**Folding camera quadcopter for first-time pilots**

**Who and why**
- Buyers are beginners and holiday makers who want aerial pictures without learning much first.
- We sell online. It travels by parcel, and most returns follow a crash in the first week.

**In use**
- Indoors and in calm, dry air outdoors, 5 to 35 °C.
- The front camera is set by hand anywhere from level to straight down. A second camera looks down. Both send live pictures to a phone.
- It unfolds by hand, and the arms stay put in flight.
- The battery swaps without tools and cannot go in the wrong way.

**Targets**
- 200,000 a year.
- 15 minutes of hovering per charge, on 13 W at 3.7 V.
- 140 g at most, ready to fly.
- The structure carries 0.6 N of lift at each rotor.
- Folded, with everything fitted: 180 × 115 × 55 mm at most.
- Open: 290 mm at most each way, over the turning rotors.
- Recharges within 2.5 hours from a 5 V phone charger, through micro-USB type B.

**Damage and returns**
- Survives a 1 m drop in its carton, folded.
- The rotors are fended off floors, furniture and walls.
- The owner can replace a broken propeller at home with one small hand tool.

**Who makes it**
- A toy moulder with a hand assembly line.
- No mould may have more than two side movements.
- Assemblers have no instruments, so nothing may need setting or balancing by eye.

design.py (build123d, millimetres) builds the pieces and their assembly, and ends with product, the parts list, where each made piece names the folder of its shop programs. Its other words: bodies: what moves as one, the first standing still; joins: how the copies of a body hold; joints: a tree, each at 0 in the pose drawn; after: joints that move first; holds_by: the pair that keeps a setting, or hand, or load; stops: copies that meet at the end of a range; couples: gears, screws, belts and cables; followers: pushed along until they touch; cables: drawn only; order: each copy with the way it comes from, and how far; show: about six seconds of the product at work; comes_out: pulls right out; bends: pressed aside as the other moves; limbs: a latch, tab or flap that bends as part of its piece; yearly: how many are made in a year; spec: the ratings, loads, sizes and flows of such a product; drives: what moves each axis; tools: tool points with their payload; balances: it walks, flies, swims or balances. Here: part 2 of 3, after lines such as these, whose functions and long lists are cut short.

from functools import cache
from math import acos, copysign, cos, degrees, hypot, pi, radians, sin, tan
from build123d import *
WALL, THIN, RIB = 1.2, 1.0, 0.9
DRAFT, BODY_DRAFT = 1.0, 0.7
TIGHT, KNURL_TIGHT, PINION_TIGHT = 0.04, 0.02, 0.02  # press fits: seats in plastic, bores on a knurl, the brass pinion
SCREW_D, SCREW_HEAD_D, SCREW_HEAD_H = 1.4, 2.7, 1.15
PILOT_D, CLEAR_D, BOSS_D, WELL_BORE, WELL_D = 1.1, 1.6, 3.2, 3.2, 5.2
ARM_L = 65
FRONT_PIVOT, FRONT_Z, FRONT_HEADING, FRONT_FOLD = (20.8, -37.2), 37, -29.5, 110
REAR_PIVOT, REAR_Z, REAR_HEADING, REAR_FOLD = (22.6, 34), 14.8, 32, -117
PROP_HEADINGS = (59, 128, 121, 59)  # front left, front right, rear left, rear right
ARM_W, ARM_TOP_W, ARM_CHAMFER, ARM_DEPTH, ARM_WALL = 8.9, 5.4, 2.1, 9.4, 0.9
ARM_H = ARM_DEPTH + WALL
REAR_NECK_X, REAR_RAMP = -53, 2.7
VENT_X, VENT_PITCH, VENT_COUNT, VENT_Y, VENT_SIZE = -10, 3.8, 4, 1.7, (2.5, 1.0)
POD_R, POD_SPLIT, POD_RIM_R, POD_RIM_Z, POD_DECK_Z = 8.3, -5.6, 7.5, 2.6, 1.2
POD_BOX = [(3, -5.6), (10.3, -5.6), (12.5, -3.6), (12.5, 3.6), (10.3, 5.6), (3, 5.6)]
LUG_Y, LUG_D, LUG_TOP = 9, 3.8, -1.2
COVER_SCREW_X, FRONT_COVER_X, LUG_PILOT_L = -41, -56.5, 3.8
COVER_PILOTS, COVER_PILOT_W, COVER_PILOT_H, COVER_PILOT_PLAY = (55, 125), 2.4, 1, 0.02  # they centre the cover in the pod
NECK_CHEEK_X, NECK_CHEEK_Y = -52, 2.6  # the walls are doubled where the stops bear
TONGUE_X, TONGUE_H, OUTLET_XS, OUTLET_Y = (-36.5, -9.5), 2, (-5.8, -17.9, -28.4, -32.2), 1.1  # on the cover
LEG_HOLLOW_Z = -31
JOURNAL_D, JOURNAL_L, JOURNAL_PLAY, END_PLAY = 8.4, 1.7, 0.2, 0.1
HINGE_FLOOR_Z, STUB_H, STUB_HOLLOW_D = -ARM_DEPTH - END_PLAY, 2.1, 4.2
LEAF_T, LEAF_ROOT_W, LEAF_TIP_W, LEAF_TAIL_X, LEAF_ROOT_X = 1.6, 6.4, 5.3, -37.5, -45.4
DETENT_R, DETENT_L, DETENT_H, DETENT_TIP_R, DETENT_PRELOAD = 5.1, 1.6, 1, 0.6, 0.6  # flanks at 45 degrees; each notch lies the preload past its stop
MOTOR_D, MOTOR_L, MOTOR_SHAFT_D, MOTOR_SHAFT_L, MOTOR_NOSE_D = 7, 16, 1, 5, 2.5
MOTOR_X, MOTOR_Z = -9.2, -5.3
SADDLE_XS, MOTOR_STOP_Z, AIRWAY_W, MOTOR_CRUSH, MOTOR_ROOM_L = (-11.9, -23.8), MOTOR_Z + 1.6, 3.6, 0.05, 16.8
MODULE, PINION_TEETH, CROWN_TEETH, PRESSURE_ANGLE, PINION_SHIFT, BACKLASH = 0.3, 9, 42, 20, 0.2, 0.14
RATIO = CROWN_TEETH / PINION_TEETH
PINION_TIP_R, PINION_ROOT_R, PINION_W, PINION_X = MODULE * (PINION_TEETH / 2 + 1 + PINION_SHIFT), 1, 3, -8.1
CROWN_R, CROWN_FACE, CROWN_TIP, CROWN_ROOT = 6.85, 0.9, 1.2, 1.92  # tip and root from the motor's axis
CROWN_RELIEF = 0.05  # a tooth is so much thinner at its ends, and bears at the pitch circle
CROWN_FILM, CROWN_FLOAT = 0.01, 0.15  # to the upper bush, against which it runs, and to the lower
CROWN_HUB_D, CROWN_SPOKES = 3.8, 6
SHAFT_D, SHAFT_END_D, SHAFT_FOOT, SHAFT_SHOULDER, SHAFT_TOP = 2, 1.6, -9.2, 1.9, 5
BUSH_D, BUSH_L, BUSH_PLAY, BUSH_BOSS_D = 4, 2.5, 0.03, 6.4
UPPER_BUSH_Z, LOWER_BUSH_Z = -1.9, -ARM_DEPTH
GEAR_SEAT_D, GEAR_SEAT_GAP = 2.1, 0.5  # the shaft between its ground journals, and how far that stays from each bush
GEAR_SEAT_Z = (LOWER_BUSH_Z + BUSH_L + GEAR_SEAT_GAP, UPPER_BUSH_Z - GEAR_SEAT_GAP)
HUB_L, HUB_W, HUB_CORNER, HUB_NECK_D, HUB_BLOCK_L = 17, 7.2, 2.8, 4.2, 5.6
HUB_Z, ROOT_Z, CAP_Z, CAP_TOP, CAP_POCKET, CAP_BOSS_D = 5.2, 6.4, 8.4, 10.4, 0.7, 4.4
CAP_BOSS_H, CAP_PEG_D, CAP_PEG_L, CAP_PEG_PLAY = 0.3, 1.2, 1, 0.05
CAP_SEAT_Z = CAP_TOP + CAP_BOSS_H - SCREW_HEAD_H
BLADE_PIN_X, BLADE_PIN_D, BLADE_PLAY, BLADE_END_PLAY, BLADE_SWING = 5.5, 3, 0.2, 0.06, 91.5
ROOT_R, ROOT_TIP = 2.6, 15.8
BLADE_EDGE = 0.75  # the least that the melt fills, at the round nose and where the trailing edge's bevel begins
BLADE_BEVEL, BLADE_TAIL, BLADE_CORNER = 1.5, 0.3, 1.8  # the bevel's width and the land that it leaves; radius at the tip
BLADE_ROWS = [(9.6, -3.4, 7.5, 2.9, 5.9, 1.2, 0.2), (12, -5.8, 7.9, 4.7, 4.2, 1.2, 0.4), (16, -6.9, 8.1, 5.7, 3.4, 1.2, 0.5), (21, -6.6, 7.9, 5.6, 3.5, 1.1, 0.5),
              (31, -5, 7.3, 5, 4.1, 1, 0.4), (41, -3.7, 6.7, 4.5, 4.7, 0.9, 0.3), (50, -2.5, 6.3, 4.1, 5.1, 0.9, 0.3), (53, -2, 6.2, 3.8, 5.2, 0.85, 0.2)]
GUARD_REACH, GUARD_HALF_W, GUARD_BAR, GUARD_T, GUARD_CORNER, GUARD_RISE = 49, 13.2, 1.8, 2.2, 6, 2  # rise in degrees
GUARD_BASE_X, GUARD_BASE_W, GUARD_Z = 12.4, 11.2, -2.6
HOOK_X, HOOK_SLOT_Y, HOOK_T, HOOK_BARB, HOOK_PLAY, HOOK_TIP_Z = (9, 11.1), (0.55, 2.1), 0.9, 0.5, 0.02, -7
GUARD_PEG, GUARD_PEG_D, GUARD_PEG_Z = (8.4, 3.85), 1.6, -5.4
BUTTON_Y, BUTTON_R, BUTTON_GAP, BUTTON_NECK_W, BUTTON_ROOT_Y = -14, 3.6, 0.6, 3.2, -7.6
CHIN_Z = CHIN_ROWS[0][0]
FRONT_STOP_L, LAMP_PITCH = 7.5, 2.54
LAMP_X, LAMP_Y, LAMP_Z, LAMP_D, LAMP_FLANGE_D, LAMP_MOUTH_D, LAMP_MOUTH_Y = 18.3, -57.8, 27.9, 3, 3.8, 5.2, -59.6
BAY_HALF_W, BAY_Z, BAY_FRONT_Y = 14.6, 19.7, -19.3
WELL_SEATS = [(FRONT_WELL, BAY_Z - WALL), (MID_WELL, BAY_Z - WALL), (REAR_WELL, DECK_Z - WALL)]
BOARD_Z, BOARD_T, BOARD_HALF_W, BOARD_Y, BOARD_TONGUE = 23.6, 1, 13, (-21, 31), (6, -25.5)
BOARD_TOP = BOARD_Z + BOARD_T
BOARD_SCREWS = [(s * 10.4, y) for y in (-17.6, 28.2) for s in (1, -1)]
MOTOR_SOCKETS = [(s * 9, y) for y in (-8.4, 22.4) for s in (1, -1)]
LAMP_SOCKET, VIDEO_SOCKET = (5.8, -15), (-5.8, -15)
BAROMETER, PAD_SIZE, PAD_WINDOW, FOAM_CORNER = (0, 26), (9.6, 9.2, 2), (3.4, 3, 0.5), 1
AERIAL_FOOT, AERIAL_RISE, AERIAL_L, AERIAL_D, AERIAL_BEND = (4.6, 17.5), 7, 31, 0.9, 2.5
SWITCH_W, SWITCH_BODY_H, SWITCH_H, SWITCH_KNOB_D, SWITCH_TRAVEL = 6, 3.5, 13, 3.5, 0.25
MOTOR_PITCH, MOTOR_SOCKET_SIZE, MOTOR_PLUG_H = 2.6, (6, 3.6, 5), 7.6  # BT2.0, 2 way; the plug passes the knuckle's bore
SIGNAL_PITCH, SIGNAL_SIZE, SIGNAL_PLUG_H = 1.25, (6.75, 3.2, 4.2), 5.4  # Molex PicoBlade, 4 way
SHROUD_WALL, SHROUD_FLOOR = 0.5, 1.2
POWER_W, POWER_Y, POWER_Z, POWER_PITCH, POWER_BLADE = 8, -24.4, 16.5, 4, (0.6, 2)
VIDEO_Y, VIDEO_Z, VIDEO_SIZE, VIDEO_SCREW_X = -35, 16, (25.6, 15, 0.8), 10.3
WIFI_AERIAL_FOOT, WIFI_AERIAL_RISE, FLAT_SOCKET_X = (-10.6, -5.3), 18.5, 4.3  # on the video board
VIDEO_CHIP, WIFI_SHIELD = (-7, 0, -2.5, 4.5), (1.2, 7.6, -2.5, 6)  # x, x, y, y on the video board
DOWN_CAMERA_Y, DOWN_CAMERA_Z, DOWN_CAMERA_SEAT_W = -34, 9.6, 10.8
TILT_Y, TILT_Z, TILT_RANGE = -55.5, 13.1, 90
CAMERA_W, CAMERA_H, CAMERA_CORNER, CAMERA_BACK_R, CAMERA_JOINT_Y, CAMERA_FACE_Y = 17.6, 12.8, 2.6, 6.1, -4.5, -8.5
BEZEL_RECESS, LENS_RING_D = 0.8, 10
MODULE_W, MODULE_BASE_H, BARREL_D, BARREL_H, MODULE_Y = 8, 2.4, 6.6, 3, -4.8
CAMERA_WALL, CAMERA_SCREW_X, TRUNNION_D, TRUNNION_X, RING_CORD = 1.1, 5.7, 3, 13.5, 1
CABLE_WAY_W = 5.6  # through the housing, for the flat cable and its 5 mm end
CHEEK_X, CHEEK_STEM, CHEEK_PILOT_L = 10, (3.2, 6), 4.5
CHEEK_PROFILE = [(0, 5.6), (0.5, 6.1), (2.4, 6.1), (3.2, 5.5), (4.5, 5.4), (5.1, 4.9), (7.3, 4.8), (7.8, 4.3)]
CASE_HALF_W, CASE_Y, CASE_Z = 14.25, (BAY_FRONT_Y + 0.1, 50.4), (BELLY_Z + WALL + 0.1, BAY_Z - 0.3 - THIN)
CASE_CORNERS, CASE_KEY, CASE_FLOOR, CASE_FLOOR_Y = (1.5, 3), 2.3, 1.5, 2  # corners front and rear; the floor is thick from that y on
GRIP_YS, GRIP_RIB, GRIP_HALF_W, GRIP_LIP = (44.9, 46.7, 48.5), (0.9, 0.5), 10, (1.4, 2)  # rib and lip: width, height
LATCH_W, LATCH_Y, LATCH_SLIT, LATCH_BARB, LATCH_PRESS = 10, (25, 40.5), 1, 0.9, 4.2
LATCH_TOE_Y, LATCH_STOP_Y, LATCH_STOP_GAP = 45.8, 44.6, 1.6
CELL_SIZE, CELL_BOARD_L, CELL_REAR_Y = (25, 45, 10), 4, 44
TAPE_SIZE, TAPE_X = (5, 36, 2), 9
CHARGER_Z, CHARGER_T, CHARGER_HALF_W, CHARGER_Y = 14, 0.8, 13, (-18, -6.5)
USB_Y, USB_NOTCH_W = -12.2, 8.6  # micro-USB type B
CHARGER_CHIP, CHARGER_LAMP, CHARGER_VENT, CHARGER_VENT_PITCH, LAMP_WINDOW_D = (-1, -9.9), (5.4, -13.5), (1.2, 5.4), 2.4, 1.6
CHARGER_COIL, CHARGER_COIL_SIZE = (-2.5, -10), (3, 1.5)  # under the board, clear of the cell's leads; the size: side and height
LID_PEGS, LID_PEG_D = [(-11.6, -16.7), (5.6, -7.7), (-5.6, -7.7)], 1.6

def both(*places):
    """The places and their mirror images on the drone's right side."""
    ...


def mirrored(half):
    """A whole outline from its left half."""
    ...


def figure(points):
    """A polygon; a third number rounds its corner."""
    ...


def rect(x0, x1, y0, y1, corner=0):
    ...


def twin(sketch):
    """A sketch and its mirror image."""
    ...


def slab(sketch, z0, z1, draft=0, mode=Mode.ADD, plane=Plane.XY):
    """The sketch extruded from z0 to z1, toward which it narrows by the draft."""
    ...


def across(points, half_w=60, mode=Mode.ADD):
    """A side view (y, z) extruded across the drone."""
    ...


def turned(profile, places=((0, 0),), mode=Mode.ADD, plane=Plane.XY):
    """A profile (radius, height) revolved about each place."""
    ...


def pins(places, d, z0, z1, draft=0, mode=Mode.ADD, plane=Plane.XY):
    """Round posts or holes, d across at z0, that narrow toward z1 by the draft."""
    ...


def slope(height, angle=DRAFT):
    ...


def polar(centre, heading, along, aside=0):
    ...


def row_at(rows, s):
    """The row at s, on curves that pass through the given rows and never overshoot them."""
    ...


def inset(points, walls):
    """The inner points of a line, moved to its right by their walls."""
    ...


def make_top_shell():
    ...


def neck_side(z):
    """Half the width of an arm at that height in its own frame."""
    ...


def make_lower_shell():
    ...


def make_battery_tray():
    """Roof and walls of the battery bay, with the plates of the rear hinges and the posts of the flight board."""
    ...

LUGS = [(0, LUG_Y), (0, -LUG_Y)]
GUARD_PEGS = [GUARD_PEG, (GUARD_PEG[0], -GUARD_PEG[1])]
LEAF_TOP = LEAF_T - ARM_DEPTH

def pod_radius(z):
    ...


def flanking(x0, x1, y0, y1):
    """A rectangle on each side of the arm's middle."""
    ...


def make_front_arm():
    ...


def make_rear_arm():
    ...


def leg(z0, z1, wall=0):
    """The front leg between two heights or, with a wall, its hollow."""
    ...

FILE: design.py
def cover(front):
    plate, side = -ARM_DEPTH, neck_side(-ARM_DEPTH)
    with BuildPart() as pilots:  # they enter the pod's bore, and bring the two bushes into line
        r, top = POD_R - ARM_WALL - COVER_PILOT_PLAY, POD_SPLIT + COVER_PILOT_H
        turned([(r - THIN - slope(top - plate), plate), (r, plate), (r, top - 0.4), (r - 0.3, top), (r - THIN, top)])
        with BuildSketch(Plane.XY.offset(plate)):
            for angle in COVER_PILOTS:
                Rectangle(2 * POD_R, COVER_PILOT_W, rotation=angle)
        extrude(amount=top - plate, taper=DRAFT, mode=Mode.INTERSECT)
    with BuildPart() as room:
        pins([(0, 0)], 2 * (POD_R - WALL), POD_SPLIT, plate, DRAFT)
        slab(rect(-10, 0, ARM_WALL - side, side - ARM_WALL), POD_SPLIT, plate, DRAFT)
        slab(offset(figure(POD_BOX), -WALL, kind=Kind.INTERSECTION, mode=Mode.PRIVATE), POD_SPLIT, plate, DRAFT)
        pins([(0, 0)], BUSH_BOSS_D, plate, LOWER_BUSH_Z + BUSH_L, mode=Mode.SUBTRACT)
        if front:
            add(leg(plate, LEG_HOLLOW_Z, WALL))
    with BuildPart() as body:
        pins([(0, 0)], 2 * pod_radius(-ARM_H), -ARM_H, POD_SPLIT, DRAFT)
        slab(figure(POD_BOX), -ARM_H, POD_SPLIT, BODY_DRAFT)
        pins(LUGS, LUG_D + 0.2, -ARM_H, POD_SPLIT, DRAFT)
        slab(rect(FRONT_COVER_X if front else REAR_NECK_X, 0, -side, side), -ARM_H, plate)
        if front:
            add(leg(-ARM_H, -FRONT_Z))
        add(room.part, mode=Mode.SUBTRACT)
        add(pilots.part)
        # tongues that locate and stiffen it, air outlets, saddles that its screws draw tight onto the motor, and the lower bush's seat
        edge = side - ARM_WALL - 0.12
        slab(flanking(*TONGUE_X, edge - WALL, edge), plate, plate + TONGUE_H)
        pins([(0, MOTOR_Z)], MOTOR_D + 0.3, MOTOR_X - MOTOR_ROOM_L, MOTOR_X, mode=Mode.SUBTRACT, plane=Plane.YZ)
        with BuildSketch(Plane.XY.offset(-ARM_H)):
            with Locations(*[(x, y) for x in OUTLET_XS for y in (OUTLET_Y, -OUTLET_Y)]):
                SlotOverall(*VENT_SIZE)
        extrude(amount=WALL, mode=Mode.SUBTRACT)
        for x in SADDLE_XS:
            slab(rect(x - WALL / 2, x + WALL / 2, -edge, edge), plate, plate + TONGUE_H)
        pins([(0, MOTOR_Z + MOTOR_CRUSH)], MOTOR_D, MOTOR_X - MOTOR_L, MOTOR_X, mode=Mode.SUBTRACT, plane=Plane.YZ)
        pins([(COVER_SCREW_X, 0), *LUGS], CLEAR_D, -ARM_H, POD_SPLIT, mode=Mode.SUBTRACT)
        top = LOWER_BUSH_Z + BUSH_L
        turned([(0, LOWER_BUSH_Z), (BUSH_D / 2 - TIGHT / 2, LOWER_BUSH_Z), (BUSH_D / 2 - TIGHT / 2, top - 0.3), (BUSH_D / 2 + 0.3, top), (0, top)],
               mode=Mode.SUBTRACT)
    return body.part


def make_front_arm_cover():
    return cover(True)


def make_rear_arm_cover():
    return cover(False)


def make_detent_leaf():
    """Clamped by the cover's screw, and drawn unbent. Its nose bears on the flank of a notch, and presses the arm against either stop.

    It gives 5 N/mm: 2 N at a stop, and 4.5 N, at 1% of strain, between the notches. The arm breaks away at about 40 mN m.
    """
    nose, apex = DETENT_R - ARM_L, HINGE_FLOOR_Z - DETENT_H - slope(DETENT_TIP_R, 22.5)
    tip, half = nose - DETENT_L / 2, -ARM_DEPTH - apex
    edge = [(LEAF_TAIL_X, LEAF_ROOT_W / 2, 1), (LEAF_ROOT_X - 1, LEAF_ROOT_W / 2), (NECK_CHEEK_X + 0.5, LEAF_TIP_W / 2), (tip, LEAF_TIP_W / 2, 0.8)]
    with BuildPart() as leaf:
        slab(figure([*edge, *((p[0], -p[1], *p[2:]) for p in reversed(edge))]), -ARM_DEPTH, LEAF_TOP)
        slab(figure([(-half, -ARM_DEPTH), (0, apex, DETENT_TIP_R), (half, -ARM_DEPTH)]), tip, tip + DETENT_L, plane=Plane.YZ)
        pins([(COVER_SCREW_X, 0)], CLEAR_D, -ARM_DEPTH, LEAF_TOP, mode=Mode.SUBTRACT)
    return leaf.part


def guard_plane():
    """The guard's underside, which rises toward its end."""
    return Plane((0, 0, GUARD_Z), x_dir=(cos(radians(GUARD_RISE)), 0, sin(radians(GUARD_RISE))), z_dir=(-sin(radians(GUARD_RISE)), 0, cos(radians(GUARD_RISE))))


def make_guard():
    half, waist = GUARD_BASE_W / 2, (GUARD_BASE_X - 1, GUARD_BASE_W / 2, 6)
    outer = [(3, half + 1.2), waist, (GUARD_REACH, GUARD_HALF_W, GUARD_CORNER)]
    line = [(waist[0], half), (GUARD_REACH, GUARD_HALF_W), (GUARD_REACH, 0)]
    corner = inset(line, [GUARD_BAR])[0]
    inner = [(GUARD_BASE_X, half - GUARD_BAR + 0.2, 0.6), (*corner, GUARD_CORNER - GUARD_BAR)]
    with BuildSketch() as plan:
        for points, mode in ((outer, Mode.ADD), (inner, Mode.SUBTRACT)):
            add(figure([*points, *((p[0], -p[1], *p[2:]) for p in reversed(points))]), mode=mode)
    with BuildPart() as guard:
        extrude(guard_plane() * plan.sketch, GUARD_T, dir=(0, 0, 1))
        fillet(guard.faces().sort_by(SortBy.AREA)[-2:].sort_by(Axis.Z)[-1].edges(), 0.55)
        pins([(0, 0)], 2 * POD_R + 0.1, POD_SPLIT, POD_RIM_Z, mode=Mode.SUBTRACT)
        # two pegs, tight in the pod, keep it from rocking
        r = GUARD_PEG_D / 2
        turned([(0, GUARD_PEG_Z), (r - 0.3, GUARD_PEG_Z), (r, GUARD_PEG_Z + 0.4), (r, GUARD_Z + THIN), (0, GUARD_Z + THIN)], GUARD_PEGS)
        # two snap hooks, with a lead-in of 30 degrees and a return face that draws it down on its seat
        face, top = HOOK_SLOT_Y[1] - HOOK_PLAY, GUARD_Z + THIN
        hook = [(face - HOOK_T, top), (face, top), (face, POD_SPLIT + 0.05), (face + HOOK_BARB, POD_SPLIT - 0.1), (face + HOOK_BARB, POD_SPLIT - 0.35),
                (face - 0.1, HOOK_TIP_Z), (face - HOOK_T, HOOK_TIP_Z)]
        slab(twin(figure(hook)), *HOOK_X, plane=Plane.YZ)
    return guard.part


# Drive

def involute(angle):
    return tan(angle) - angle


def pinion_half_tooth(r):
    """Half the angle that a pinion's tooth fills at that radius."""
    alpha = radians(PRESSURE_ANGLE)
    base = MODULE * PINION_TEETH / 2 * cos(alpha)
    return (pi / 2 + 2 * PINION_SHIFT * tan(alpha)) / PINION_TEETH + involute(alpha) - involute(acos(min(base / r, 1)))


def make_pinion():
    """The brass pinion that such motors are sold with; along z, with a tooth toward +x."""
    base = MODULE * PINION_TEETH / 2 * cos(radians(PRESSURE_ANGLE))
    radii = [base + (PINION_TIP_R - base) * share for share in (0, 0.4, 1)]
    flank = [(r * cos(pinion_half_tooth(r)), r * sin(pinion_half_tooth(r))) for r in radii]
    root = (PINION_ROOT_R - 0.1, (PINION_ROOT_R - 0.1) * tan(pinion_half_tooth(base)))
    with BuildSketch() as tooth:
        with BuildLine():
            for side in (1, -1):
                ThreePointArc(*[(x, side * y) for x, y in flank])
            Line(flank[2], (flank[2][0], -flank[2][1]))
            Polyline(flank[0], root, (root[0], -root[1]), (flank[0][0], -flank[0][1]))
        make_face()
    with BuildPart() as pinion:
        with BuildSketch():
            Circle(PINION_ROOT_R)
            with PolarLocations(0, PINION_TEETH):
                add(tooth.sketch)
            Circle((MOTOR_SHAFT_D - PINION_TIGHT) / 2, mode=Mode.SUBTRACT)
        extrude(amount=PINION_W)
    return pinion.part


def crown_tooth(r, relief=0):
    """Section of a crown gear's tooth at that radius: a rack's, whose flanks lean more the further out it lies."""
    pitch, base = r / RATIO, MODULE * PINION_TEETH / 2 * cos(radians(PRESSURE_ANGLE))
    lean = max(tan(acos(min(base / pitch, 1))), 0.25)
    half = (pi * r / CROWN_TEETH - pitch * pinion_half_tooth(pitch)) - (BACKLASH + relief) / 2
    return Wire.make_polygon([(r, side * (half + (h - pitch) * lean), MOTOR_Z + h) for side in (1, -1) for h in (CROWN_TIP, CROWN_ROOT + 0.1)[::side]])


def make_crown_gear():
    """Spoked, with its teeth facing down and a gap toward the motor.

    It stands where lift and tooth force hold it, against the upper bush. The teeth run free over the whole of its float.
    """
    web, hub_top = MOTOR_Z + CROWN_ROOT, UPPER_BUSH_Z - CROWN_FILM
    tooth = Solid.make_loft([crown_tooth(CROWN_R - CROWN_FACE, CROWN_RELIEF), crown_tooth(MODULE * CROWN_TEETH / 2), crown_tooth(CROWN_R - 0.05, CROWN_RELIEF)],
                            ruled=True)
    with BuildPart() as gear:
        with BuildSketch(Plane.XY.offset(web)):
            Circle(CROWN_R + 0.05)
            Circle(CROWN_R - CROWN_FACE - 0.5, mode=Mode.SUBTRACT)
            with PolarLocations(CROWN_R / 2, CROWN_SPOKES):
                Rectangle(CROWN_R - 1, THIN)
        extrude(amount=THIN)
        pins([(0, 0)], CROWN_HUB_D, LOWER_BUSH_Z + BUSH_L + CROWN_FLOAT, hub_top)
        with PolarLocations(0, CROWN_TEETH, 180 / CROWN_TEETH):
            add(tooth)
        pins([(0, 0)], GEAR_SEAT_D - KNURL_TIGHT, LOWER_BUSH_Z, 0, mode=Mode.SUBTRACT)
    return gear.part


def shaft_profile(journal_d):
    r, end = journal_d / 2, SHAFT_END_D / 2
    return [(0, SHAFT_FOOT), (r - 0.3, SHAFT_FOOT), (r, SHAFT_FOOT + 0.3), (r, SHAFT_SHOULDER - 0.4), (end, SHAFT_SHOULDER), (end, SHAFT_TOP - 0.3),
            (end - 0.3, SHAFT_TOP), (0, SHAFT_TOP)]


def make_rotor_shaft():
    """Knurled under the gear and under the hub, with both journals ground to h6."""
    with BuildPart() as shaft:
        turned(shaft_profile(SHAFT_D))
        pins([(0, 0)], GEAR_SEAT_D, *GEAR_SEAT_Z)
    return shaft.part


def make_bush():
    """Captive between the shoulder of its seat and the crown gear's hub."""
    with BuildPart() as bush:
        with BuildSketch():
            Circle(BUSH_D / 2)
            Circle((SHAFT_D + BUSH_PLAY) / 2, mode=Mode.SUBTRACT)
        extrude(amount=BUSH_L)
        chamfer(bush.edges().filter_by(GeomType.CIRCLE).group_by(SortBy.RADIUS)[-1], 0.15)
    return bush.part


def make_motor_can():
    """Along z, with its front face on z = 0."""
    with BuildPart() as can:
        Cylinder(MOTOR_D / 2, MOTOR_L, align=(Align.CENTER, Align.CENTER, Align.MAX))
        fillet(can.edges().group_by(Axis.Z)[-1], 0.4)
        pins([(0, 0)], MOTOR_NOSE_D, 0, 0.5)
        pins([(0, 0)], MOTOR_D - 1, -MOTOR_L, -MOTOR_L + 0.4, mode=Mode.SUBTRACT)  # the brush plate lies inside the rim
        pins([(0, 0)], MOTOR_SHAFT_D + 0.06, 2 - MOTOR_L, 0.5, mode=Mode.SUBTRACT)
    return can.part


def make_motor_shaft():
    with BuildPart() as shaft:
        pins([(0, 0)], MOTOR_SHAFT_D, 3 - MOTOR_L, MOTOR_SHAFT_L)
        chamfer(shaft.edges().group_by(Axis.Z)[-1], 0.1)
    return shaft.part


# Propeller, with its blades along x

BLADE_PINS = both((BLADE_PIN_X, 0))


def make_hub():
    """Pressed on the shaft. It carries both blade pins, so that they stand true to its bore.

    With the cap off, a screw 8 mm long in its pilot hole bears on the shaft's end, and draws it off.
    """
    with BuildPart() as hub:
        slab(rect(-HUB_L / 2, HUB_L / 2, -HUB_W / 2, HUB_W / 2, HUB_CORNER), HUB_Z, ROOT_Z)
        slab(rect(-HUB_BLOCK_L / 2, HUB_BLOCK_L / 2, -HUB_W / 2, HUB_W / 2), ROOT_Z, CAP_Z)  # stops the blades
        pins([(0, 0)], HUB_NECK_D, HUB_Z, SHAFT_SHOULDER, 3)
        r = BLADE_PIN_D / 2
        turned([(0, ROOT_Z), (r, ROOT_Z), (r, CAP_Z - 0.2), (r - 0.2, CAP_Z), (0, CAP_Z)], BLADE_PINS)
        r = (SHAFT_END_D - KNURL_TIGHT) / 2
        turned([(0, SHAFT_SHOULDER), (r + 0.3, SHAFT_SHOULDER), (r, SHAFT_SHOULDER + 0.3), (r, SHAFT_TOP), (PILOT_D / 2, SHAFT_TOP), (PILOT_D / 2, CAP_Z), (0, CAP_Z)],
               mode=Mode.SUBTRACT)
        pins(BLADE_PINS, CAP_PEG_D + CAP_PEG_PLAY, CAP_Z, CAP_Z - CAP_PEG_L - 0.3, mode=Mode.SUBTRACT)
    return hub.part


def make_hub_cap():
    """One screw from above holds it; with that out, the blades lift off their pins."""
    with BuildSketch() as pockets:
        RectangleRounded(HUB_L - 2 * RIB, HUB_W - 2 * RIB, HUB_CORNER - RIB)
        Rectangle(HUB_L, RIB, mode=Mode.SUBTRACT)
        Circle(CAP_BOSS_D / 2, mode=Mode.SUBTRACT)
        with Locations(*BLADE_PINS):
            Rectangle(RIB, HUB_W, mode=Mode.SUBTRACT)
    with BuildPart() as cap:
        slab(rect(-HUB_L / 2, HUB_L / 2, -HUB_W / 2, HUB_W / 2, HUB_CORNER), CAP_Z, CAP_TOP)
        fillet(cap.edges().group_by(Axis.Z)[-1], 0.4)
        slab(pockets.sketch, CAP_TOP - CAP_POCKET, CAP_TOP, mode=Mode.SUBTRACT)
        pins([(0, 0)], CAP_BOSS_D, CAP_TOP, CAP_TOP + CAP_BOSS_H, 20)
        r, foot = CAP_PEG_D / 2, CAP_Z - CAP_PEG_L
        turned([(0, foot), (r - 0.2, foot), (r, foot + 0.3), (r, CAP_Z), (0, CAP_Z)], BLADE_PINS)
        pins([(0, 0)], CLEAR_D, CAP_Z, CAP_SEAT_Z, mode=Mode.SUBTRACT)
        pins([(0, 0)], SCREW_HEAD_D + 0.15, CAP_SEAT_Z, CAP_TOP + 1, mode=Mode.SUBTRACT)
    return cap.part


def blade_stations(count=16):
    """Rows along a blade, closer together near its root, with x measured from its pin."""
    r0, r1 = BLADE_ROWS[0][0], BLADE_ROWS[-1][0]
    rows = [row_at(BLADE_ROWS, r0 + (r1 - r0) * (k / (count - 1)) ** 1.4) for k in range(count)]
    return [(r - BLADE_PIN_X, *rest) for r, *rest in rows]


def camber_line(row, lift):
    """Bezier points of the blade's back (lift 1), face (-1) or middle (0) at a station."""
    x, y0, z0, y1, z1, thickness, camber = row
    edge = lift * BLADE_EDGE / 2
    middle = z0 + 0.4 * (z1 - z0) + 2 * camber + lift * thickness - edge
    return [Vector(x, y0, z0 + edge), Vector(x, y0 + 0.4 * (y1 - y0), middle), Vector(x, y1, z1 + edge)]


@cache
def make_blade_a():
    """Turns clockwise, seen from above; drawn about its pin."""
    sections = []
    for row in blade_stations():
        (lead, _, trail), land = camber_line(row, 0), Vector(0, 0, BLADE_TAIL / 2)
        back, face = (Edge.make_bezier(*camber_line(row, lift)).trim(0, 1 - BLADE_BEVEL / (trail - lead).length) for lift in (1, -1))
        nose = Edge.make_bezier(face @ 0, lead - Vector(0, BLADE_EDGE, 0), back @ 0)
        sections.append(Wire([nose, back, *Wire.make_polygon([back @ 1, trail + land, trail - land, face @ 1], close=False).edges(), face]))
    low, top, start, tip = ROOT_Z + BLADE_END_PLAY, CAP_Z - BLADE_END_PLAY, BLADE_ROWS[0][0] - BLADE_PIN_X, ROOT_TIP - BLADE_PIN_X
    with BuildSketch() as drop:
        with BuildLine():
            Line((0, -ROOT_R), (start, -ROOT_R))
            Bezier((start, -ROOT_R), (tip - 1.5, -ROOT_R), (tip, -1.2), (tip, 0))
            Bezier((tip, 0), (tip, 1.2), (tip - 1.5, ROOT_R), (start, ROOT_R))
            Line((start, ROOT_R), (0, ROOT_R))
            ThreePointArc((0, ROOT_R), (-ROOT_R, 0), (0, -ROOT_R))
        make_face()
    with BuildPart() as root:
        slab(drop.sketch, 4, top)
        chamfer(root.edges().group_by(Axis.Z)[-1], 0.3)
        slab(rect(-5, start - 0.3, -5, 5), 3, low, mode=Mode.SUBTRACT)
        slab(figure([(-5, 7.5), (5, 4.7), (5, 3), (-5, 3)]), start - 0.3, tip + 1, mode=Mode.SUBTRACT, plane=Plane.YZ)  # follows the blade's pitch
    with BuildPart() as blade:
        add(Solid.make_loft(sections))
        end, lead, trail = BLADE_ROWS[-1][0] - BLADE_PIN_X - 0.05, BLADE_ROWS[-1][1] - 0.5, BLADE_ROWS[-1][3] + 0.1
        slab(figure([(0, lead - 14), (end, lead, BLADE_CORNER), (end, trail, BLADE_CORNER), (0, trail + 10)]), 0, CAP_TOP, mode=Mode.INTERSECT)
        add(root.part)
        pins([(0, 0)], BLADE_PIN_D + BLADE_PLAY, 4, CAP_Z, mode=Mode.SUBTRACT)
    return blade.part


def make_blade_b():
    """Turns anticlockwise."""
    with BuildPart() as blade:
        add(make_blade_a())
        mirror(about=Plane.XZ, mode=Mode.REPLACE)
    return blade.part


# Tilting camera, drawn about its axis. On Plane.XZ heights run toward the nose.

CAMERA_SCREWS = both((CAMERA_SCREW_X, 0))


def camera_outline(wall=0):
    return rect(wall - CAMERA_W / 2, CAMERA_W / 2 - wall, wall - CAMERA_H / 2, CAMERA_H / 2 - wall, CAMERA_CORNER - wall)


def camera_room(wall):
    """The room in the camera's housing, open toward the bezel."""
    with BuildPart() as room:
        slab(camera_outline(wall), -CAMERA_JOINT_Y, -CAMERA_BACK_R, DRAFT, plane=Plane.XZ)
        with BuildSketch(Plane.YZ):
            Circle(CAMERA_BACK_R - wall + 0.2)
            Rectangle(10, 20, align=(Align.MAX, Align.CENTER))
        extrude(amount=CAMERA_W, both=True, mode=Mode.INTERSECT)
    return room.part


def make_camera_housing():
    way = CABLE_WAY_W / 2
    with BuildPart() as room:
        add(camera_room(CAMERA_WALL))
        slab(twin(rect(way, CAMERA_W, -2.7, 2.7)), -CAMERA_BACK_R, 0, DRAFT, Mode.SUBTRACT, Plane.XZ)
        slab(twin(rect(way, way + WALL, -2.2, 2.2)), 0, -MODULE_Y - MODULE_BASE_H, mode=Mode.SUBTRACT, plane=Plane.XZ)  # the module's seat
    with BuildPart() as housing:
        slab(camera_outline(), 0, -CAMERA_BACK_R, DRAFT, plane=Plane.XZ)
        pins([(0, 0)], 2 * CAMERA_BACK_R, -CAMERA_W, CAMERA_W, mode=Mode.INTERSECT, plane=Plane.YZ)
        slab(camera_outline(), 0, -CAMERA_JOINT_Y, 0.5, plane=Plane.XZ)
        r, collar = TRUNNION_D / 2, CHEEK_X - END_PLAY
        half = [(0, CAMERA_W / 2 - 1), (2.3, CAMERA_W / 2 - 1), (2.3, collar), (r, collar), (r, TRUNNION_X - 0.3), (r - 0.3, TRUNNION_X), (0, TRUNNION_X)]
        for side in (1, -1):
            turned([(radius, side * x) for radius, x in half], plane=Plane.YZ)
        add(room.part, mode=Mode.SUBTRACT)
        pins(CAMERA_SCREWS, WELL_BORE, -CAMERA_BACK_R, -CAMERA_WALL, DRAFT, Mode.SUBTRACT, Plane.XZ)
        pins(CAMERA_SCREWS, CLEAR_D, -2, 0, mode=Mode.SUBTRACT, plane=Plane.XZ)
        slab(rect(-way, way, 2.2, 3.6), -CAMERA_BACK_R, -2, mode=Mode.SUBTRACT, plane=Plane.XZ)  # for the flat cable
    return housing.part


def make_camera_bezel():
    joint, face = -CAMERA_JOINT_Y, -CAMERA_FACE_Y
    floor = face - BEZEL_RECESS
    with BuildPart() as bezel:
        slab(camera_outline(0.04), joint, face, DRAFT, plane=Plane.XZ)
        fillet(bezel.edges().group_by(Axis.Y)[0], 0.3)
        slab(camera_outline(THIN), face, floor, 10, Mode.SUBTRACT, Plane.XZ)
        slab(camera_outline(CAMERA_WALL), joint, floor - THIN, mode=Mode.SUBTRACT, plane=Plane.XZ)
        turned([(0, -MODULE_Y), (4.4, -MODULE_Y), (4.4, floor), (LENS_RING_D / 2, floor), (LENS_RING_D / 2 - 0.3, floor + 0.5), (0, floor + 0.5)], plane=Plane.XZ)
        pins(CAMERA_SCREWS, BOSS_D, floor - THIN, 0, DRAFT, plane=Plane.XZ)
        r = BARREL_D / 2 + 0.1
        turned([(0, 0), (r, 0), (r, floor - 0.3), (r + 0.8, floor + 0.5), (0, floor + 0.5)], mode=Mode.SUBTRACT, plane=Plane.XZ)
        pins(CAMERA_SCREWS, PILOT_D, 0, floor - WALL, mode=Mode.SUBTRACT, plane=Plane.XZ)
    return bezel.part


def make_camera_cheek():
    """The left one, with x = 0 on its inner face; turned about z it is the right one."""
    top, length = CHIN_Z - TILT_Z, CHEEK_PROFILE[-1][0]
    gland, bore = TRUNNION_D / 2 + RING_CORD * 0.82, (TRUNNION_D + JOURNAL_PLAY) / 2
    with BuildPart() as cheek:
        turned([(0, 0), *((r, x) for x, r in CHEEK_PROFILE), (0, length)], plane=Plane.YZ)
        slab(rect(0, CHEEK_STEM[0], -CHEEK_STEM[1] / 2, CHEEK_STEM[1] / 2), 0, top)
        turned([(0, 0), (gland + 0.2, 0), (gland, 0.2), (gland, RING_CORD + 0.4), (bore, RING_CORD + 0.4), (bore - slope(5), length - WALL), (0, length - WALL)],
               mode=Mode.SUBTRACT, plane=Plane.YZ)
        turned([(gland + RIB, 0), (CHEEK_PROFILE[0][1] - THIN, 0), (CHEEK_PROFILE[0][1] - THIN - 0.3, 4.2), (gland + RIB + 0.1, 4.2)], mode=Mode.SUBTRACT, plane=Plane.YZ)  # cored out
        pins([(CHEEK_STEM[0] / 2, 0)], PILOT_D, top - CHEEK_PILOT_L, top, mode=Mode.SUBTRACT)
    return cheek.part


def make_friction_ring():
    with BuildPart() as ring:
        Torus((TRUNNION_D + RING_CORD) / 2, RING_CORD / 2)
    return ring.part


def make_camera_module():
    """Looks along z, with the front of its square base on z = 0."""
    with BuildPart() as module:
        slab(rect(-MODULE_W / 2, MODULE_W / 2, -MODULE_W / 2, MODULE_W / 2, 0.5), -MODULE_BASE_H, 0)
        pins([(0, 0)], BARREL_D, 0, BARREL_H - 0.4)
    return module.part


def make_camera_lens():
    with BuildPart() as lens:
        with BuildSketch(Plane.XZ):
            with BuildLine():
                Polyline((0, BARREL_H + 0.5), (0, BARREL_H - 0.4), (BARREL_D / 2, BARREL_H - 0.4), (BARREL_D / 2, BARREL_H - 0.2))
                TangentArc((0, BARREL_H + 0.5), (BARREL_D / 2, BARREL_H - 0.2), tangent=(1, 0))
            make_face()
        revolve(axis=Axis.Z)
    return lens.part


def make_lamp():
    """A 3 mm LED along z, flange on z = 0, with its legs cropped."""
    with BuildPart() as lamp:
        turned([(0, 0), (LAMP_FLANGE_D / 2, 0), (LAMP_FLANGE_D / 2, 1), (LAMP_D / 2, 1), (LAMP_D / 2, 5.2, LAMP_D / 2 - 0.05), (0, 5.2)])
        pins([(0, LAMP_PITCH / 2), (0, -LAMP_PITCH / 2)], 0.5, 0, -2)
    return lamp.part


# Electrics

def board_outline():
    half, y = BOARD_TONGUE
    return mirrored([(half, y, 1), (half, BOARD_Y[0], 1), (BOARD_HALF_W, BOARD_Y[0], 1), (BOARD_HALF_W, BOARD_Y[1], 1)])


def make_flight_board():
    with BuildPart() as board:
        slab(figure(board_outline()), 0, BOARD_T)
        pins(BOARD_SCREWS, CLEAR_D, 0, BOARD_T, mode=Mode.SUBTRACT)
    return board.part


def charger_outline():
    return mirrored([(CHARGER_HALF_W, CHARGER_Y[0], 1), (CHARGER_HALF_W, CHARGER_Y[1], 1)])


def make_charge_board():
    with BuildPart() as board:
        slab(figure(charger_outline()), 0, CHARGER_T)
    return board.part


def make_charger_coil():
    """The switching charger's coil, which hangs under its board."""
    side, height = CHARGER_COIL_SIZE
    with BuildPart() as coil:
        slab(rect(-side / 2, side / 2, -side / 2, side / 2, 0.4), -height, 0)
    return coil.part


def socket(size):
    """An upright shrouded header, with a slot in one wall for its plug's key."""
    length, width, height = size
    with BuildPart() as shroud:
        slab(rect(-length / 2, length / 2, -width / 2, width / 2), 0, height)
        slab(rect(SHROUD_WALL - length / 2, length / 2 - SHROUD_WALL, SHROUD_WALL - width / 2, width / 2 - SHROUD_WALL), SHROUD_FLOOR, height, mode=Mode.SUBTRACT)
        slab(rect(-0.55, 0.55, 0, width), 1.8, height, mode=Mode.SUBTRACT)
    return shroud.part


def plug(size, top, pitch, ways, corner=0):
    (length, width, height), grip = size, SHROUD_WALL - TIGHT / 2
    with BuildPart() as housing:
        slab(rect(SHROUD_WALL - length / 2, length / 2 - SHROUD_WALL, grip - width / 2, width / 2 - grip), SHROUD_FLOOR, height)
        slab(rect(-length / 2, length / 2, 0.3 - width / 2, width / 2 - 0.3, corner), height, top)
        slab(rect(-0.5, 0.5, 0, width / 2), 2, height)
        pins([((k - (ways - 1) / 2) * pitch, 0) for k in range(ways)], pitch * 0.6, top - 0.3, top, mode=Mode.SUBTRACT)
    return housing.part


def make_motor_socket():
    return socket(MOTOR_SOCKET_SIZE)


def make_motor_plug():
    return plug(MOTOR_SOCKET_SIZE, MOTOR_PLUG_H, MOTOR_PITCH, 2, 1.2)


def make_signal_socket():
    return socket(SIGNAL_SIZE)


def make_signal_plug():
    return plug(SIGNAL_SIZE, SIGNAL_PLUG_H, SIGNAL_PITCH, 4)


def make_power_switch():
    half = SWITCH_W / 2
    with BuildPart() as switch:
        slab(rect(-half, half, -half, half), 0, SWITCH_BODY_H)
        for y in (2.25, -2.25):
            slab(rect(-half - 1.5, half + 1.5, y - 0.35, y + 0.35), 0, 0.3)
        pins([(0, 0)], SWITCH_KNOB_D + 0.2, SWITCH_BODY_H - 1.3, SWITCH_BODY_H, mode=Mode.SUBTRACT)
    return switch.part


def make_switch_knob():
    with BuildPart() as knob:
        pins([(0, 0)], SWITCH_KNOB_D, SWITCH_BODY_H - 0.8, SWITCH_H)
        chamfer(knob.edges().group_by(Axis.Z)[-1], 0.15)
    return knob.part


def power_blades(y0, y1, play=0, mode=Mode.ADD):
    thick, high = POWER_BLADE[0] / 2 + play, POWER_BLADE[1] / 2 + play
    return slab(twin(rect(POWER_PITCH / 2 - thick, POWER_PITCH / 2 + thick, y0, y1)), POWER_Z - high, POWER_Z + high, mode=mode)


def make_power_connector():
    """Hangs under the flight board; its two blades point into the battery."""
    with BuildPart() as male:
        slab(rect(-POWER_W / 2, POWER_W / 2, POWER_Y, BAY_FRONT_Y - 0.4), POWER_Z - 2, BOARD_Z)
        power_blades(BAY_FRONT_Y - 1, BAY_FRONT_Y + 4.6)
    return male.part


def make_battery_socket():
    with BuildPart() as female:
        slab(rect(-POWER_W / 2, POWER_W / 2, CASE_Y[0] + 0.1, CASE_Y[0] + 6.4), CHARGER_Z + CHARGER_T, CASE_Z[1] - 0.1)
        power_blades(BAY_FRONT_Y - 1, BAY_FRONT_Y + 5, 0.02, Mode.SUBTRACT)
        thick, high = (size / 2 + 0.55 for size in POWER_BLADE)  # mouths that gather the blades
        slab(twin(rect(POWER_PITCH / 2 - thick, POWER_PITCH / 2 + thick, POWER_Z - high, POWER_Z + high)), -CASE_Y[0] - 0.1, -CASE_Y[0] - 1.1, 30, Mode.SUBTRACT,
             Plane.XZ)
    return female.part


def make_barometer_pad():
    with BuildPart() as pad:
        slab(rect(-PAD_SIZE[0] / 2, PAD_SIZE[0] / 2, -PAD_SIZE[1] / 2, PAD_SIZE[1] / 2, FOAM_CORNER), 0, PAD_SIZE[2])
    return pad.part


def make_barometer_frame():
    """The lower layer of foam, with a window for the sensor."""
    length, width, corner = PAD_WINDOW
    with BuildPart() as frame:
        add(make_barometer_pad())
        slab(rect(-length / 2, length / 2, -width / 2, width / 2, corner), 0, PAD_SIZE[2], mode=Mode.SUBTRACT)
    return frame.part


def wire_aerial(rise):
    """A quarter wave of insulated wire, bent over toward -y."""
    with BuildPart() as aerial:
        with BuildLine(Plane.YZ):
            FilletPolyline((0, 0), (0, rise), (rise - AERIAL_L - AERIAL_BEND * (2 - pi / 2), rise), radius=AERIAL_BEND)
        with BuildSketch():
            Circle(AERIAL_D / 2)
        sweep()
    return aerial.part


def make_radio_aerial():
    return wire_aerial(AERIAL_RISE)

def make_video_board():
    length, width, thick = VIDEO_SIZE
    with BuildPart() as board:
        slab(rect(-length / 2, length / 2, -width / 2, width / 2, 1), 0, thick)
        pins(both((VIDEO_SCREW_X, 0)), CLEAR_D, 0, thick, mode=Mode.SUBTRACT)
    return board.part


def make_video_processor():
    with BuildPart() as chip:
        slab(rect(*VIDEO_CHIP), VIDEO_SIZE[2], VIDEO_SIZE[2] + 0.9)
    return chip.part


def make_wifi_shield():
    with BuildPart() as can:
        slab(rect(*WIFI_SHIELD, 0.4), VIDEO_SIZE[2], VIDEO_SIZE[2] + 1.6)
    return can.part


def make_flat_cable_socket():
    with BuildPart() as zif:
        slab(rect(-4, 4, -1.5, 1.5), 0, 1.2)
        slab(rect(-2.6, 2.6, -1.5, 0), 0.4, 0.8, mode=Mode.SUBTRACT)
    return zif.part


def make_wifi_aerial():
    return wire_aerial(WIFI_AERIAL_RISE)


# Battery cartridge

def case_plan(wall=0):
    return figure(mirrored([(CASE_HALF_W - wall, y + way * wall, corner - wall) for y, way, corner in zip(CASE_Y, (1, -1), CASE_CORNERS)]))


def case_keys(wall=0, mode=Mode.ADD):
    """The bevels along the case's lower edges, which pass the keys in the bay."""
    x, z = CASE_HALF_W - CASE_KEY - slope(wall, 22.5), CASE_Z[0] + wall
    return slab(twin(figure([(x - 1, z - 1), (x + 4, z - 1), (x + 4, z + 4)])), -CASE_Y[1] - 1, 1 - CASE_Y[0], mode=mode, plane=Plane.XZ)


def case_notches():
    """The openings for the power socket and for the charging socket."""
    with BuildPart() as notches:
        slab(rect(-POWER_W / 2 - 0.2, POWER_W / 2 + 0.2, CASE_Y[0] - 2, CASE_Y[0] + 2), CASE_Z[1], CHARGER_Z + CHARGER_T - 0.1, DRAFT)
        slab(rect(CASE_HALF_W - 2, CASE_HALF_W + 2, USB_Y - USB_NOTCH_W / 2, USB_Y + USB_NOTCH_W / 2), CASE_Z[1], CHARGER_Z + 0.2, DRAFT)
    return notches.part


def charger_vents():
    """Slots under and over the charger, which let its heat out."""
    with BuildSketch() as slots:
        with Locations(CHARGER_CHIP), GridLocations(CHARGER_VENT_PITCH, 0, 3, 1):
            Rectangle(*CHARGER_VENT)
    return slots.sketch


def make_battery_case():
    (bottom, rim), (root, tip) = CASE_Z, LATCH_Y
    with BuildPart() as room:
        slab(case_plan(THIN), rim, bottom + THIN, BODY_DRAFT)
        case_keys(THIN, Mode.SUBTRACT)
        across([(CASE_FLOOR_Y - 5, bottom + THIN - 0.2), (CASE_FLOOR_Y, bottom + CASE_FLOOR), (60, bottom + CASE_FLOOR), (60, bottom)], mode=Mode.SUBTRACT)
        for y in (CHARGER_Y[0] + 1, CHARGER_Y[1] - 1):  # ledges for the charge board
            slab(twin(rect(CHARGER_HALF_W - 2, 16, y - 0.6, y + 0.6)), bottom, CHARGER_Z, BODY_DRAFT, Mode.SUBTRACT)
        slab(twin(rect(7, 16, CHARGER_Y[1] + 0.05, CHARGER_Y[1] + 1.25)), bottom, CHARGER_Z + 2, BODY_DRAFT, Mode.SUBTRACT)  # back it against the plugs
    with BuildPart() as case:
        slab(case_plan(), rim, bottom, BODY_DRAFT)
        width, height = GRIP_RIB
        for y in GRIP_YS[:2]:  # finger and thumb pinch the tail by its ribs, or hook its lip
            slab(twin(rect(CASE_HALF_W - THIN / 2, CASE_HALF_W + height, y - width / 2 - 0.15, y + width / 2 + 0.15)), rim, bottom + CASE_KEY, 0.5)
        case_keys(mode=Mode.SUBTRACT)
        back = CASE_Y[1] - 0.4
        slab(rect(-GRIP_HALF_W, GRIP_HALF_W, back - GRIP_LIP[0], back, 0.5), bottom, bottom - GRIP_LIP[1], DRAFT)
        add(room.part, mode=Mode.SUBTRACT)
        # the latch: a tongue with a barb, and a thinner toe that meets the lid's stop before the tongue can reach the cell
        half, floor = LATCH_W / 2, bottom + CASE_FLOOR
        slab(rect(-half - LATCH_SLIT, half + LATCH_SLIT, root, LATCH_TOE_Y + LATCH_SLIT) - rect(-half, half, root, LATCH_TOE_Y), bottom, floor, mode=Mode.SUBTRACT)
        across([(tip - 1, floor), (CELL_REAR_Y, bottom + THIN), (LATCH_TOE_Y, bottom + THIN), (LATCH_TOE_Y, floor)], half, Mode.SUBTRACT)
        across([(tip - 6, bottom), (tip - 2.5, bottom - LATCH_BARB), (tip, bottom - LATCH_BARB), (tip, bottom)], half)
        add(case_notches(), mode=Mode.SUBTRACT)
        slab(charger_vents(), bottom, bottom + THIN, mode=Mode.SUBTRACT)
    return case.part


def make_battery_lid():
    rim = CASE_Z[1]
    with BuildPart() as lid:
        slab(case_plan(), rim, rim + THIN)
        chamfer(lid.edges().group_by(Axis.Z)[-1], 0.3)
        inner = CASE_HALF_W - THIN - 0.05
        slab(twin(rect(inner - RIB, inner, -3, CASE_Y[1] - 3.5)), rim, rim - 0.8)  # tongues that locate it for welding
        slab(rect(-10, 10, CASE_Y[1] - THIN - 0.05 - RIB, CASE_Y[1] - THIN - 0.05), rim, rim - 0.8)
        stop = CASE_Z[0] + THIN + LATCH_STOP_GAP
        grow = slope(rim - stop, 0.5)
        slab(rect(-LATCH_W / 3, LATCH_W / 3, LATCH_STOP_Y - grow, LATCH_STOP_Y + RIB + grow), rim, stop, 0.5)  # the latch's stop
        for y in GRIP_YS:
            slab(rect(-GRIP_HALF_W, GRIP_HALF_W, y - GRIP_RIB[0] / 2, y + GRIP_RIB[0] / 2), rim + THIN, rim + THIN + GRIP_RIB[1])
        pins(LID_PEGS, LID_PEG_D, rim, CHARGER_Z + CHARGER_T, DRAFT)  # hold the board down
        slab(charger_vents(), rim, rim + THIN, mode=Mode.SUBTRACT)
        pins([CHARGER_LAMP], LAMP_WINDOW_D, rim, rim + THIN, mode=Mode.SUBTRACT)  # shows the charging lamp
    return lid.part


def make_cell():
    width, length, thick = CELL_SIZE
    with BuildPart() as cell:
        slab(rect(-width / 2, width / 2, -length, 0), 0, thick)
        fillet(cell.edges().filter_by(Axis.Y), 2)
    return cell.part


def make_cell_protection():
    width, length, thick = CELL_SIZE
    with BuildPart() as board:
        slab(rect(1 - width / 2, width / 2 - 1, -length - CELL_BOARD_L, -length, 0.5), 1, 4.6)
    return board.part


def make_cell_tape():
    with BuildPart() as tape:
        slab(rect(-TAPE_SIZE[0] / 2, TAPE_SIZE[0] / 2, -TAPE_SIZE[1] / 2, TAPE_SIZE[1] / 2, FOAM_CORNER), 0, TAPE_SIZE[2])
    return tape.part


@cache
def make_screw(length):
    """Pan head tapping screw with a cross recess."""
    r, head = SCREW_D / 2, SCREW_HEAD_D / 2
    with BuildPart() as screw:
        turned([(0, -length), (0.15, -length), (r, 1.1 - length), (r, 0), (head, 0), (head, SCREW_HEAD_H, 0.5), (0, SCREW_HEAD_H)])
        for x, y in ((0.8, 0.18), (0.18, 0.8)):
            slab(rect(-x, x, -y, y), SCREW_HEAD_H - 0.6, SCREW_HEAD_H, mode=Mode.SUBTRACT)
    return screw.part


# The four arms: name, side, pivot, height, heading, swing to fold, heading of the propeller, its sense (1 is anticlockwise from above)
ARMS = [(f"{end} {'left' if side > 0 else 'right'}", side, (side * pivot[0], pivot[1]), z, 90 + side * (heading - 90), side * fold,
         PROP_HEADINGS[2 * k + (side < 0)], side * (2 * k - 1))
        for k, (end, pivot, z, heading, fold) in enumerate((("front", FRONT_PIVOT, FRONT_Z, FRONT_HEADING, FRONT_FOLD),
                                                            ("rear", REAR_PIVOT, REAR_Z, REAR_HEADING, REAR_FOLD)))
        for side in (1, -1)]
ARM_PLACES = [Location((*polar(pivot, heading, ARM_L), z), (0, 0, heading)) for _, _, pivot, z, heading, *_ in ARMS]
PROP_PLACES = [Location(place.position, (0, 0, row[6])) for place, row in zip(ARM_PLACES, ARMS)]
BLADE_PLACES = [[place * Rot(0, 0, turn) * Pos(BLADE_PIN_X, 0, 0) for turn in (0, 180)] for place in PROP_PLACES]
MOTOR_PLACE = Location((MOTOR_X, 0, MOTOR_Z), (0, 90, 0))
CAMERA_PLACE, VIDEO_PLACE = Pos(0, TILT_Y, TILT_Z), Pos(0, VIDEO_Y, VIDEO_Z)
FRONT_MODULE_PLACE = CAMERA_PLACE * Location((0, MODULE_Y, 0), (90, 0, 0))
DOWN_MODULE_PLACE = Location((0, DOWN_CAMERA_Y, DOWN_CAMERA_Z), (180, 0, 0))
CELL_PLACE = Pos(0, CELL_REAR_Y, CASE_Z[0] + CASE_FLOOR + TAPE_SIZE[2])
FLAT_SOCKET_Y = -VIDEO_SIZE[1] / 2 + 2
SOCKET_PLACES = [Location((x, y, BOARD_TOP), (0, 0, 180 * (x < 0))) for x, y in MOTOR_SOCKETS]  # each has its plus pin at +x, outboard
UP = Rot(180, 0, 0)

if __name__ == "__main__":
    front_arm, rear_arm, front_cover, rear_cover, guard = make_front_arm(), make_rear_arm(), make_front_arm_cover(), make_rear_arm_cover(), make_guard()
    can, motor_shaft, pinion, crown, shaft, bush = make_motor_can(), make_motor_shaft(), make_pinion(), make_crown_gear(), make_rotor_shaft(), make_bush()
    hub, cap, blade_a, blade_b = make_hub(), make_hub_cap(), make_blade_a(), make_blade_b()
    cheek, ring, module, lens, lamp = make_camera_cheek(), make_friction_ring(), make_camera_module(), make_camera_lens(), make_lamp()
    motor_socket, motor_plug, signal_socket, signal_plug = make_motor_socket(), make_motor_plug(), make_signal_socket(), make_signal_plug()
    flat_socket, tape, leaf = make_flat_cable_socket(), make_cell_tape(), make_detent_leaf()
    assembly = Compound(children=[
        Pos() * make_lower_shell(),  # Lower shell-1
        Pos() * make_top_shell(),  # Top shell-1
        Pos() * make_battery_tray(),  # Battery tray-1
        *[Pos(x, y, seat) * UP * make_screw(6) for well, seat in WELL_SEATS for x, y in both(well)],  # Shell screw
        *[place * front_arm for place in ARM_PLACES[:2]],  # Front arm
        *[place * rear_arm for place in ARM_PLACES[2:]],  # Rear arm
        *[place * front_cover for place in ARM_PLACES[:2]],  # Front arm cover
        *[place * rear_cover for place in ARM_PLACES[2:]],  # Rear arm cover
        *[place * Pos(x, y, -ARM_H) * UP * make_screw(8) for place in ARM_PLACES for x, y in LUGS],  # Pod screw
        *[place * Pos(COVER_SCREW_X, 0, -ARM_H) * UP * make_screw(6) for place in ARM_PLACES],  # Cover screw
        *[place * leaf for place in ARM_PLACES],  # Detent leaf
        *[place * guard for place in ARM_PLACES],  # Guard
        *[place * MOTOR_PLACE * can for place in ARM_PLACES],  # Motor can
        *[place * MOTOR_PLACE * motor_shaft for place in ARM_PLACES],  # Motor shaft
        *[place * MOTOR_PLACE * Location((0, 0, PINION_X - MOTOR_X), (0, 0, 180)) * pinion for place in ARM_PLACES],  # Pinion
        *[place * crown for place in ARM_PLACES],  # Crown gear
        *[place * shaft for place in ARM_PLACES],  # Rotor shaft
        *[place * Pos(0, 0, z) * bush for place in ARM_PLACES for z in (UPPER_BUSH_Z, LOWER_BUSH_Z)],  # Bush
        *[place * hub for place in PROP_PLACES],  # Hub
        *[place * cap for place in PROP_PLACES],  # Hub cap
        *[place * Pos(0, 0, CAP_SEAT_Z) * make_screw(4) for place in PROP_PLACES],  # Hub screw
        *[place * blade_a for pair, row in zip(BLADE_PLACES, ARMS) if row[7] < 0 for place in pair],  # Blade A
        *[place * blade_b for pair, row in zip(BLADE_PLACES, ARMS) if row[7] > 0 for place in pair],  # Blade B
        CAMERA_PLACE * make_camera_housing(),  # Camera housing-1
        CAMERA_PLACE * make_camera_bezel(),  # Camera bezel-1
        *[CAMERA_PLACE * Location((x, CAMERA_WALL, z), (-90, 0, 0)) * make_screw(5) for x, z in CAMERA_SCREWS],  # Camera screw
        *[place * module for place in (FRONT_MODULE_PLACE, DOWN_MODULE_PLACE)],  # Camera module
        *[place * lens for place in (FRONT_MODULE_PLACE, DOWN_MODULE_PLACE)],  # Camera lens
        *[CAMERA_PLACE * Rot(0, 0, turn) * Pos(CHEEK_X, 0, 0) * cheek for turn in (0, 180)],  # Camera cheek
        *[CAMERA_PLACE * Rot(0, 0, turn) * Location((CHEEK_X + 0.3 + RING_CORD / 2, 0, 0), (0, 90, 0)) * ring for turn in (0, 180)],  # Friction ring
        *[Pos(x, y, CHIN_Z + WALL) * make_screw(5) for x, y in both((CHEEK_X + CHEEK_STEM[0] / 2, TILT_Y))],  # Cheek screw
        *[Location(at, (90, 0, 0)) * lamp for at in both((LAMP_X, LAMP_Y, LAMP_Z))],  # Lamp
        Pos(0, 0, BOARD_Z) * make_flight_board(),  # Flight board-1
        *[Pos(x, y, BOARD_TOP) * make_screw(4) for x, y in BOARD_SCREWS],  # Board screw
        *[Pos(x, y, VIDEO_Z + VIDEO_SIZE[2]) * make_screw(4) for x, y in both((VIDEO_SCREW_X, VIDEO_Y))],  # Board screw
        *[place * motor_socket for place in SOCKET_PLACES],  # Motor socket
        *[place * motor_plug for place in SOCKET_PLACES],  # Motor plug
        *[Location((x, y, BOARD_TOP), (0, 0, 90)) * signal_socket for x, y in (LAMP_SOCKET, VIDEO_SOCKET)],  # Signal socket
        *[Location((x, y, BOARD_TOP), (0, 0, 90)) * signal_plug for x, y in (LAMP_SOCKET, VIDEO_SOCKET)],  # Signal plug
        Location((0, BUTTON_Y, BOARD_TOP), (0, 0, 90)) * make_power_switch(),  # Power switch-1
        Pos(0, BUTTON_Y, BOARD_TOP) * make_switch_knob(),  # Switch knob-1
        Pos() * make_power_connector(),  # Power connector-1
        Pos(*BAROMETER, BOARD_TOP) * make_barometer_frame(),  # Barometer frame-1
        Pos(*BAROMETER, BOARD_TOP + PAD_SIZE[2]) * make_barometer_pad(),  # Barometer pad-1
        Pos(*AERIAL_FOOT, BOARD_TOP) * make_radio_aerial(),  # Radio aerial-1
        VIDEO_PLACE * make_video_board(),  # Video board-1
        VIDEO_PLACE * make_video_processor(),  # Video processor-1
        VIDEO_PLACE * make_wifi_shield(),  # Wi-Fi shield-1
        *[VIDEO_PLACE * Pos(x, FLAT_SOCKET_Y, VIDEO_SIZE[2]) * flat_socket for x in (-FLAT_SOCKET_X, FLAT_SOCKET_X)],  # Flat cable socket
        VIDEO_PLACE * Location((*WIFI_AERIAL_FOOT, VIDEO_SIZE[2]), (0, 0, 90)) * make_wifi_aerial(),  # Wi-Fi aerial-1
        Pos() * make_battery_case(),  # Battery case-1
        Pos() * make_battery_lid(),  # Battery lid-1
        CELL_PLACE * make_cell(),  # Cell-1
        CELL_PLACE * make_cell_protection(),  # Cell protection-1
        *[Pos(x, y, CASE_Z[0] + CASE_FLOOR) * tape for x, y in both((TAPE_X, CELL_REAR_Y - CELL_SIZE[1] / 2))],  # Cell tape
        Pos(0, 0, CHARGER_Z) * make_charge_board(),  # Charge board-1
        Pos(*CHARGER_COIL, CHARGER_Z) * make_charger_coil(),  # Charger coil-1
        Pos() * make_battery_socket(),  # Battery socket-1
    ])


def at(place, x=0, y=0, z=0):
    """A point of a placed frame, in the product's."""
    return [round(v, 3) for v in (place * Pos(x, y, z)).position]


def way(place, x, y, z):
    return [round(a - b, 4) for a, b in zip(at(place, x, y, z), at(place))]


def put(*copies, side=(0, 0, 1), travel=30):
    return {"put": list(copies), "from": list(side), "travel": travel}


def copies(piece, *numbers):
    return [f"{piece}-{n}" for n in numbers]


BELOW, AHEAD, BEHIND = (0, 0, -1), (0, -1, 0), (0, 1, 0)
bodies, joins, joints, stops, couples, drives, bends, cables, arm_steps, prop_steps, stowed = {"frame": ["Lower shell-1"]}, [], [], [], [], [], [], [], [], [], {}
